We need a holder that clamps one 96-well microplate to the platform of an orbital or incubator shaker. Labs run five to eight plates side by side, and at speed the plates creep and rattle. Plates follow ANSI/SLAS: base 127.76 x 85.48 mm, up to 0.5 mm over or under along the sides, 14.35 mm high, with flanges 2.41, 6.10 or 7.62 mm high. All three should sit without rattling at 1,200 rpm on a 3 mm orbit, with up to 100 g of plate and liquid. The platform has four M5 tapped holes per place, in a 61 x 61 mm square centred under the plate, 10 mm deep.

Loading is from straight above, one gloved hand, one movement, without touching the neighbours. People don't aim, so it should catch a plate that is 3 mm off centre. Putting in or taking out shouldn't need more than about 45 N. Someone will lean on a seated plate, say 90 N. Keep each holder inside 150 x 105 mm, and under 60 g with its fixings, because the platform drive carries all of them. Incubators run from -10 to 60 °C and humid, sometimes for days. Spills happen, so it gets wiped with detergent or 70% ethanol, and now and then it comes off for the autoclave at 121 °C. No edges that cut gloves, please.

We'll make about 2,000 a year. We're an ordinary lab-equipment firm: machining, sheet metal, presswork, moulding and finishing between our own shop and local subcontractors, and catalogue hardware from distributors.

---

**What the plate and the shaker ask for**

1. *Size range.* Along its sides a plate may measure 127.26 to 128.26 mm long and 84.98 to 85.98 mm wide. The holder has to press on all of these.

2. *Shaking force.* A 3 mm orbit has a radius of 1.5 mm. At 1,200 rpm (125.7 rad/s) the acceleration is 125.7² x 0.0015 = 24 m/s², so 100 g pushes sideways with 2.4 N, in a direction that rotates. Every contact should press harder than that at rest, even on the smallest plate.

**Gripping a plate that varies by 1 mm**

3. *Sprung walls, not fixed ones.* A rigid nest must open to at least 128.26 mm, which leaves the shortest plate 1.0 mm loose. It then needs a separate clamp, which adds a second hand movement and joints that trap spills. Sprung walls that rest smaller than the plate do it in one push.

4. *One piece of stainless sheet.* Moulded plastic clips could have the same shape, but would relax under days of load at 60 °C. Steel keeps its force and stands the autoclave. I make floor, springs and feet from one sheet, so the only joints to clean are at the screws.

5. *Six tabs.* Two on each long side hold the width and stop the plate turning; one in the middle of each end holds the length. Each is 20 mm wide. The side tabs are 100 mm apart between centres, near the corners, where the cups leave room for long roots. That leaves 80 mm clear for fingers.

6. *Rest gap.* Opposite ridges stand 127.06 and 84.78 mm apart. Each tab therefore moves 0.10 mm for the smallest plate, 0.35 mm for a nominal one and 0.60 mm for the largest.

**Making the tabs soft enough without bending them for good**

7. *Tab profile.* From the floor, a root bend of 0.8 mm inside radius leads to a 5 mm leg that leans in by 9°. Then come a tight ridge 6.05 mm above the floor and an 8.4 mm lip flared 30° outward. The lip guides the plate in.

8. *Ridge height.* The ridge bears on 6.10 and 7.62 mm flanges. A ridge at 2.4 mm would reach all three, but its lever would be 2.6 mm instead of 6.25. For the same movement the root stress would be at least 2.4 times as high, and the largest plate would bend the tabs for good. So a low flange snaps under the ridges and is captive, not gripped.

9. *A slot along each root.* A 10 mm wide window runs through the bend and leaves two roots 5 mm wide. It halves the width that bends, which lowers the force, and lets spills drain. At the side tabs the window and the notches beside it run 5 mm further into the floor. The longer roots almost halve the stiffness there.

10. *Sheet 0.4 mm thick, 304 stainless rolled half hard, yield at least 760 MPa.* I estimate 31 N/mm at an end ridge. A side one with roots as short would have 45 N/mm; its 5 mm of extra root leave 1 / (1/45 + 5 x 6.25² / (193,000 x 10 x 0.4³/12)) = 24 N/mm. Both are to be measured.
   - Largest plate: 0.60 x 31 = 18.6 N at an end. Root stress is 18.6 x 6.25 / (10 x 0.4²/6) = 440 MPa, under yield.
   - Smallest plate: 0.10 x 31 = 3.1 N at an end and 2 x 0.10 x 24 = 4.8 N at a pair of side tabs, both above the 2.4 N of shaking at room temperature.
   - Sheet of 0.6 mm would make the tabs 1.5³ = 3.4 times as stiff, so that the largest plate took about 120 N in, and would raise the holder's mass to about 63 g. Soft-annealed 304 would take a set even from a nominal plate.

**Fixing it down under the plate**

11. *Sunk screws.* The holes lie beneath the plate, so the heads must stay below the floor. A countersunk M5 head can't sink into 0.4 mm sheet. I draw four cups 2 mm deep, each with a flat seat 10 mm across. A wafer head 9 mm across and 1.5 mm high then lies 0.5 mm under the floor.

12. *Cups as feet.* They hold the floor's underside 2.0 mm off the platform, so spills run out beneath. Each 5.5 mm hole gives an M5 screw 0.25 mm of room all round.

13. *Bought screws.* M5 x 8 in A2 stainless, cross recess. The thread enters the platform by 7.6 mm, inside its 10 mm holes. A nylon patch resists loosening, since 0.5 mm over the head leaves no room for a 1.2 mm spring washer.

**Getting the plate out**

14. *Finger cut-outs.* A 15 mm radius bite in each long side, blended with 5 mm radii, opens to 38.7 mm at the floor's edge. It leaves the plate's sides bare down to the lower edge, so finger and thumb can pinch them. The platform lies only 2.4 mm below that edge, so a fingertip can't hook underneath.

**Making it**

- *Blank:* laser cut, windows before outline. At 2,000 a year a progressive die isn't justified. Relief notches 1.6 mm wide run 1.2 mm past each bend line, and 6.2 mm at the side tabs, so that bending doesn't tear the floor.
- *Tabs:* bent on the brake, lips first, then roots. The inside radius is twice the thickness, to suit the half-hard strip.
- *Cups and ridge gaps:* one press tool draws and pierces the cups and restrikes the tabs to size. The cup rims stay 2.1 mm clear of the side tabs' notches. The ridge gaps decide the grip, so they are held to about 0.05 mm and checked with smallest and largest dummy plates.
- *Finish:* brushed, polished and passivated. Brushing rounds the outline and window edges to 0.08 mm. There is no coating to flake.

**Assembly**

1. Lay the tray on the platform, tabs up, with its cups over the tapped holes.
2. Put in the four screws from above and tighten them crosswise.
3. Press the plate in.

**Check against the brief**

- *150 x 105 mm:* met. 136.4 x 94.1 mm at rest, about 139 x 97 mm as the largest plate spreads the lips.
- *Under 60 g:* met. About 11,900 mm² x 0.4 mm x 0.0079 g/mm³ = 38 g, plus 7 g of screws.
- *Catches a plate 3 mm off centre:* met. 4.0 mm for a nominal plate, 3.7 mm for the largest.
- *One gloved hand, neighbours untouched:* to be tested. Side by side in 105 mm places, the plates leave 19.5 mm between them for a finger.
- *Screw pattern:* met, 61 x 61 mm.
- *No rattle, 6.10 and 7.62 mm flanges:* missed for the smallest plate at -10 °C, to be tested for the rest. From 20 °C down, polystyrene shrinks about 127 x 30 x (70 - 17) / 1,000,000 = 0.20 mm more than the steel, which is all the end ridges' grip. They must stand closer together, and the forces and root stress be worked out again. The smallest plate has the least in hand: with the end ridges 0.05 mm too far apart, each presses on it with only 0.075 x 31 = 2.3 N, just under the shaking force. At 20 °C that still holds the plate, as the opposite tab takes up half of the force: each contact keeps 2.3 - 2.4 / 2 = 1.1 N. A 6.10 mm flange also tops the ridge by only 0.05 mm, and with the standard's tolerance of 0.38 mm can end 0.33 mm under it, where the leg presses less. The lugs described next have to cure this too.
- *No rattle, 2.41 mm flange:* missed. A nominal plate has 0.21 mm of play a side, the smallest 0.46 mm, and can rattle by that much. The floor needs fixed lugs, bent up about 4.8 mm, to carry every plate so high that the ridges press on the middle of even this flange, 6.05 - 4.8 = 1.25 mm up; it then comes out like the others. Where the lugs stand has still to be worked out: only 2.41 - 1.25 = 1.16 mm of this flange would be above the ridges, and the floor's ends can sink 2.0 mm under a lean. Whether 90 N can still push it under the ridges has to be tried.
- *45 N in or out:* missed for the largest plates with a low flange, to be tested for the rest. With short roots at the side tabs the largest plate would need 55 N in. With the long ones it takes about 55 x (4 x 24 + 2 x 31) / (4 x 45 + 2 x 31) = 36 N. That assumes a friction of 0.2; with the friction angle added to the lip's 30°, a friction of 0.3 makes it 36 x tan 46.7° / tan 41.3° = 43 N. For a nominal plate I estimate 17 N in, 13 N out, and 26 N out with a low flange, or 39 N at a friction of 0.3. The largest with a low flange, less and plus its weight of 1 N, needs about (26 - 1) x 0.60 / 0.35 + 1 = 44 N out, and 66 N at a friction of 0.3, so it may have to be rocked out. The lugs have to cure that as well.
- *90 N lean:* to be tested. At the ends the floor meets the platform after 2.0 mm, at about 3 x 193,000 x 0.4 x 2.0 / (2 x 25.4²) = 360 MPa. The floor beside the side tabs needs a trial, most of all the narrow corners outside their notches.
- *Temperature, wiping and autoclave:* met by the bare stainless tray, except for its grip at -10 °C. Bleach pits it and must be kept away. The screws stay out of the autoclave, as 121 °C is about the limit for their nylon patches. The patches also lose their hold with reuse, so the screws need replacing after a few removals.
- *Gloves:* to be tested on the brushed edges.

Weak spots still open:

- The largest plate may pass yield locally at the corners of the roots. Peak stress and fatigue life there have to be worked out before release.
- Nothing stops a lip being pushed outward. At its tip, yield starts at 760 x 0.267 / 14.1 = 14 N, which a hand can exceed, so the tabs need a stop outside them.
- A nominal plate's sharp lower edge can ride 0.08 mm up the root bends, and the largest plate's up to 0.26 mm. The lugs must lift both clear.
- The cup wall is 3.8 mm long where the flat sheet was 3.0 mm. That is 27% more, and half-hard 304 stretches only about 7%, so the cups must be annealed locally before the draw is proved.
- Spills can pool in the cups around the screw heads, and have to be wiped out. Each cup wall needs a drain hole.
- A plate can go in turned half round, as nothing marks well A1. A mark on a lip has to be added.

The model below doesn't have the lugs, the closer end ridges, the tab stops, the drain holes or the mark yet. They hold up its release.

design.py (build123d, millimetres) builds the pieces and their assembly, and ends with product, the parts list, where each made piece names the folder of its shop programs. Its other words: order: each copy with the way it comes from, and how far; show: about six seconds of the product at work; stands: false if it is held, hung or bolted down; mounted: what a wall, door or bench holds; hosted: borne by the machine named in part_of; part_of: the larger machine; limbs: a latch, tab or flap that bends as part of its piece; yearly: how many are made in a year; spec: the ratings, loads, sizes and flows of such a product.

FILE: design.py
"""Shaker clamp holder for one 96-well microplate: a sheet tray with six spring tabs, and its four screws."""
from math import acos, cos, degrees, isclose, radians, sin

from build123d import *


# Microplate base to ANSI/SLAS 1-2004. The ridges press on a 6.10 or 7.62 flange; a 2.41 flange
# snaps in under them, where the legs stand apart as the walls of an SBS nest do
PLATE_L, PLATE_W = 127.76, 85.48
PLATE_OVER = 0.25  # the most that a side may stand out between the corners
GRIP = 0.35  # how far each ridge stands inside that base at rest, so that it presses on the smallest plate too

# Floor
T = 0.4  # thin enough for the tabs to spring over the plate's whole tolerance
EDGE_R = T / 5  # as far as brushing rounds the cut edges of this strip
FLOOR_L, FLOOR_W, CORNER_R = 130.4, 87.4, 2.5
FINGER_R, FINGER_BLEND = 15, 5

# Spring tabs, each with a slot along its root bend and a relief notch at each side
TAB_W, TAB_PITCH = 20, 100
BEND_R, LEG, LEAN = 0.8, 5, 9
LIP, FLARE, LIP_R = 8.4, 30, 3
WINDOW_W, WINDOW_PAST, WINDOW_UP, WINDOW_R = 10, 1.4, 0.8, 0.7  # it passes the bend into the floor and up the leg
NOTCH_W, NOTCH_PAST, NOTCH_R = 1.6, 1.2, 0.6
SIDE_ROOT = 5  # how much further the side tabs' windows and notches run into the floor, to soften these tabs

# Screw cups: a flat seat, a round wall and a round rim
CUP_PITCH, CUP_SEAT, CUP_DEPTH, CUP_R, RIM_R = 61, 10, 2, 2, 1.2
HOLE_D = 5.5

# M5 wafer-head screw, recess H2; its thread goes 1.5 diameters into the shaker's platform
HEAD_D, HEAD_H, RECESS_D, RECESS_W, RECESS_TURN = 9, 1.5, 5, 1, 45
SCREW_D, SCREW_PITCH, SCREW_L, RECESS_DEPTH = 5, 0.8, 8, 2.4

# A tab's leg and ridge, outward and upward from the start of its root bend
LEG_WAY = Vector(-sin(radians(LEAN)), 0, cos(radians(LEAN)))
LEG_OUT = Vector(cos(radians(LEAN)), 0, sin(radians(LEAN)))
LEG_FOOT = Vector(0, 0, BEND_R) + LEG_OUT * BEND_R
RIDGE = LEG_FOOT + LEG_WAY * LEG + (LEG_OUT - Vector(1, 0, 0)) * (BEND_R + T)
WINDOW_TOP = LEG_FOOT + LEG_WAY * WINDOW_UP

# The plate places the roots
ROOT_X = PLATE_L / 2 - GRIP - RIDGE.X
ROOT_Y = PLATE_W / 2 - GRIP - RIDGE.X
TABS = [(ROOT_X, 0, 0), (TAB_PITCH / 2, ROOT_Y, 90), (-TAB_PITCH / 2, ROOT_Y, 90),  # x, y and the way that it faces
        (-ROOT_X, 0, 180), (-TAB_PITCH / 2, -ROOT_Y, 270), (TAB_PITCH / 2, -ROOT_Y, 270)]
TAB_PLACES = [Location((x, y, 0), turn) for x, y, turn in TABS]
ROOT_PLACES = [place * Pos((-SIDE_ROOT if y else 0, 0, 0)) for place, (x, y, turn) in zip(TAB_PLACES, TABS)]
CUPS = GridLocations(CUP_PITCH, CUP_PITCH, 2, 2).locations
CUP_SLOPE = degrees(acos(1 - CUP_DEPTH / (CUP_R + RIM_R)))  # where the wall turns into the rim

FLOOR_Z = SCREW_L + CUP_DEPTH


def floor_outline():
    """The floor up to the root bends, with finger cut-outs, relief notches and the inner edges of the windows."""
    with BuildSketch() as floor:
        RectangleRounded(FLOOR_L, FLOOR_W, CORNER_R)
        with GridLocations(0, FLOOR_W, 1, 2):
            Circle(FINGER_R, mode=Mode.SUBTRACT)
        fillet(floor.vertices(Select.LAST).group_by(lambda v: abs(v.Y))[-1], FINGER_BLEND)
        with Locations(TAB_PLACES):
            Rectangle(TAB_W, TAB_W + NOTCH_W, align=(Align.MIN, Align.CENTER), mode=Mode.SUBTRACT)
        with Locations(ROOT_PLACES):
            with Locations((-WINDOW_PAST, 0)):
                RectangleRounded(TAB_W, WINDOW_W, WINDOW_R, align=(Align.MIN, Align.CENTER), mode=Mode.SUBTRACT)
            with Locations((TAB_W / 2 - NOTCH_PAST, 0)), GridLocations(0, TAB_W + NOTCH_W, 1, 2):
                SlotOverall(TAB_W, NOTCH_W, mode=Mode.SUBTRACT)
        mouths = [v for v in floor.vertices(Select.LAST) if min(FLOOR_L / 2 - abs(v.X), FLOOR_W / 2 - abs(v.Y)) < 0.1]
        fillet(mouths, NOTCH_R)
    return floor.sketch


def spring_tab():
    """Root bend with its window, inward leg, ridge and flared lip; x points out of the tray."""
    with BuildPart() as tab:
        with BuildSketch(Plane.XZ):
            with BuildLine():
                root = JernArc((0, 0), (1, 0), BEND_R, 90 + LEAN)
                leg = PolarLine(root @ 1, LEG, 90 + LEAN)
                ridge = JernArc(leg @ 1, leg % 1, BEND_R + T, -LEAN - FLARE)
                PolarLine(ridge @ 1, LIP, 90 - FLARE)
                offset(amount=T, side=Side.RIGHT)
            make_face()
        extrude(amount=TAB_W / 2, both=True)
        tip = tab.faces().sort_by(Axis.Z)[-1]
        fillet(tip.edges().sort_by(SortBy.LENGTH)[:2], LIP_R)
        with BuildSketch(Plane(WINDOW_TOP, LEG_WAY, LEG_OUT)):
            RectangleRounded(WINDOW_W, WINDOW_W, WINDOW_R, align=(Align.MAX, Align.CENTER))
        extrude(amount=2 * BEND_R, both=True, mode=Mode.SUBTRACT)
    return tab.part


def cup_form(under=0):
    """The hollow of a screw cup; with under = T its outside, which is a foot of the tray."""
    with BuildPart() as form:
        with BuildSketch(Plane.XZ):
            with BuildLine():
                seat = PolarLine((0, -CUP_DEPTH - under), CUP_SEAT / 2, 0)
                wall = JernArc(seat @ 1, seat % 1, CUP_R + under, CUP_SLOPE)
                rim = JernArc(wall @ 1, wall % 1, RIM_R - under, -CUP_SLOPE)
                Polyline(rim @ 1, (0, -under), seat @ 0)
            make_face()
        revolve(axis=Axis.Z)
    return form.part


def make_tray():
    """The floor's top face, on which the plate stands, is z = 0."""
    floor, tab, foot, hollow = floor_outline(), spring_tab(), cup_form(T), cup_form()
    with BuildPart() as tray:
        extrude(floor, -T)
        with Locations(TAB_PLACES):
            add(tab)
        across = tray.edges().filter_by(lambda edge: isclose(edge.length, T))
        cut_faces = tray.faces().filter_by(lambda face: face.edges() & across)
        fillet(cut_faces.edges() - across, EDGE_R)  # all cut edges are rounded, for gloved hands
        with Locations(CUPS):
            add(foot)
            add(hollow, mode=Mode.SUBTRACT)
            Hole(HOLE_D / 2)
    return tray.part


def make_screw():
    """The head's bearing face is z = 0."""
    with BuildPart() as screw:
        with BuildSketch():
            Circle(HEAD_D / 2)
        extrude(amount=HEAD_H)
        fillet(screw.edges().sort_by(Axis.Z)[-1], HEAD_H / 4)
        with BuildSketch():
            Circle(SCREW_D / 2)
        extrude(amount=-SCREW_L)
        chamfer(screw.edges().sort_by(Axis.Z)[0], SCREW_PITCH / 2)
        with BuildSketch(Plane.XZ, Plane.YZ):  # the recess: four wings and a tapered core
            with Locations((0, HEAD_H)):
                Trapezoid(RECESS_D, RECESS_DEPTH, 60, rotation=180, align=(Align.CENTER, Align.MIN))
        extrude(amount=RECESS_W / 2, both=True, mode=Mode.SUBTRACT)
        with BuildSketch(Plane.XY.offset(HEAD_H)):
            RegularPolygon(RECESS_D / 3, 4)
        extrude(amount=-RECESS_DEPTH, taper=10, mode=Mode.SUBTRACT)
    return screw.part


if __name__ == "__main__":
    tray, screw = make_tray(), make_screw()
    assembly = Compound(children=[
        Location((0, 0, FLOOR_Z)) * tray,  # Tray-1
        *[cup * Location((0, 0, FLOOR_Z - CUP_DEPTH), RECESS_TURN) * screw for cup in CUPS],  # Screw
    ])

SCREWS = [f"Screw-{n + 1}" for n in range(len(CUPS))]
TAB_NAMES = [f"tab {n + 1}" for n in range(len(TABS))]

# How far the tabs turn outward as the largest plate passes their ridges
TAB_FLEX = round(degrees((GRIP + PLATE_OVER) / (RIDGE.Z + T / 2)), 1)


def tab_limb(name, place, root_place):
    # A tab turns outward where its roots leave the floor; in truth they bend all along, and the floor beside gives as well
    root, side = -NOTCH_PAST, (TAB_W + NOTCH_W) / 2
    corners = [(root_place * Pos((root, -side, -2 * T))).position, (place * Pos((LIP, side, 2 * LIP))).position]
    return {"name": name, "of": "Tray-1", "box": [[end(v) for v in zip(*corners)] for end in (min, max)],
            "at": list((root_place * Pos(root, 0, FLOOR_Z - T / 2)).position), "axis": list(place.y_axis.direction),
            "range": [0, TAB_FLEX]}


product = {
    "name": "Shaker clamp holder for one 96-well microplate",
    "yearly": 2000,
    "part_of": "orbital shaker",
    "stands": False,
    "mounted": ["Tray-1", *SCREWS],  # the screws clamp the cups to the shaker's platform
    "pieces": {
        "Tray": {"folder": "tray", "material": "stainless steel 304", "finish": "polished stainless steel"},
        "Screw": {"bought": "wafer-head cross-recess screw M5x8, A2, with nylon locking patch",
                  "material": "stainless steel 304", "finish": "stainless steel", "hosted": True,
                  "threads": [{"male": True, "d": SCREW_D, "pitch": SCREW_PITCH, "from": [0, 0, 0], "to": [0, 0, -SCREW_L]}]},
    },
    "limbs": [tab_limb(*tab) for tab in zip(TAB_NAMES, TAB_PLACES, ROOT_PLACES)],
    "order": [{"put": ["Tray-1"]}, {"put": SCREWS, "from": [0, 0, 1], "travel": 25}],
    "show": [{"move": dict.fromkeys(TAB_NAMES, turn), "seconds": 1.5} for turn in (TAB_FLEX, 0) * 2],
    "spec": {
        "size": [137.2, 94, None],
        # A sprung clamp for an SBS plate: it has no fixed walls, and at rest is smaller than the plate
        "mates": [["Tray-1", "SBS nest"]],
        "meets": ["water", "ethanol", "autoclave"], "range_c": [-10, 121],
        "loads": [{"on": "Tray-1", "newtons": 90, "way": [0, 0, -1],  # a hand leaning on the seated plate
                   "at": [CUP_PITCH / 2, ROOT_Y, FLOOR_Z]},
                  {"on": "Tray-1", "newtons": 2.4, "way": [1, 0, 0],  # 100 g shaken at 1200 rpm on a 3 mm orbit
                   "at": [ROOT_X + RIDGE.X, 0, FLOOR_Z + RIDGE.Z]}],
        # A nominal plate of 100 g, friction 0.2. The ridges press on a 6.10 or 7.62 flange; a 2.41 flange lies captive under them.
        "acts": [
            {"act": "plate in nest", "mate": "SBS plate", "from": 15, "to": 0, "hold": "Tray-1", "by": TAB_NAMES,
             "curve": [[15, -1], [7, -1], [6.4, 17], [5.8, 9], [0, 9]], "source": "worked"},
            {"act": "plate out of nest", "mate": "SBS plate", "from": 0, "to": 15, "hold": "Tray-1", "by": TAB_NAMES,
             "curve": [[0, 13], [5.9, 13], [6.5, -6], [7, 1], [15, 1]], "source": "worked"},
            {"act": "plate in nest, low flange", "mate": "SBS plate", "from": 15, "to": 0, "hold": "Tray-1", "by": TAB_NAMES,
             "curve": [[15, -1], [7, -1], [6.4, 17], [5.8, 9], [3.6, 9], [3.3, 4], [1.3, -1], [0, -1]], "source": "worked"},
            {"act": "plate out of nest, low flange", "mate": "SBS plate", "from": 0, "to": 15, "hold": "Tray-1", "by": TAB_NAMES,
             "curve": [[0, 1], [1.3, 1], [2, 16], [3.4, 26], [3.7, 13], [5.9, 13], [6.5, -6], [7, 1], [15, 1]], "source": "worked"},
        ],
    },
}
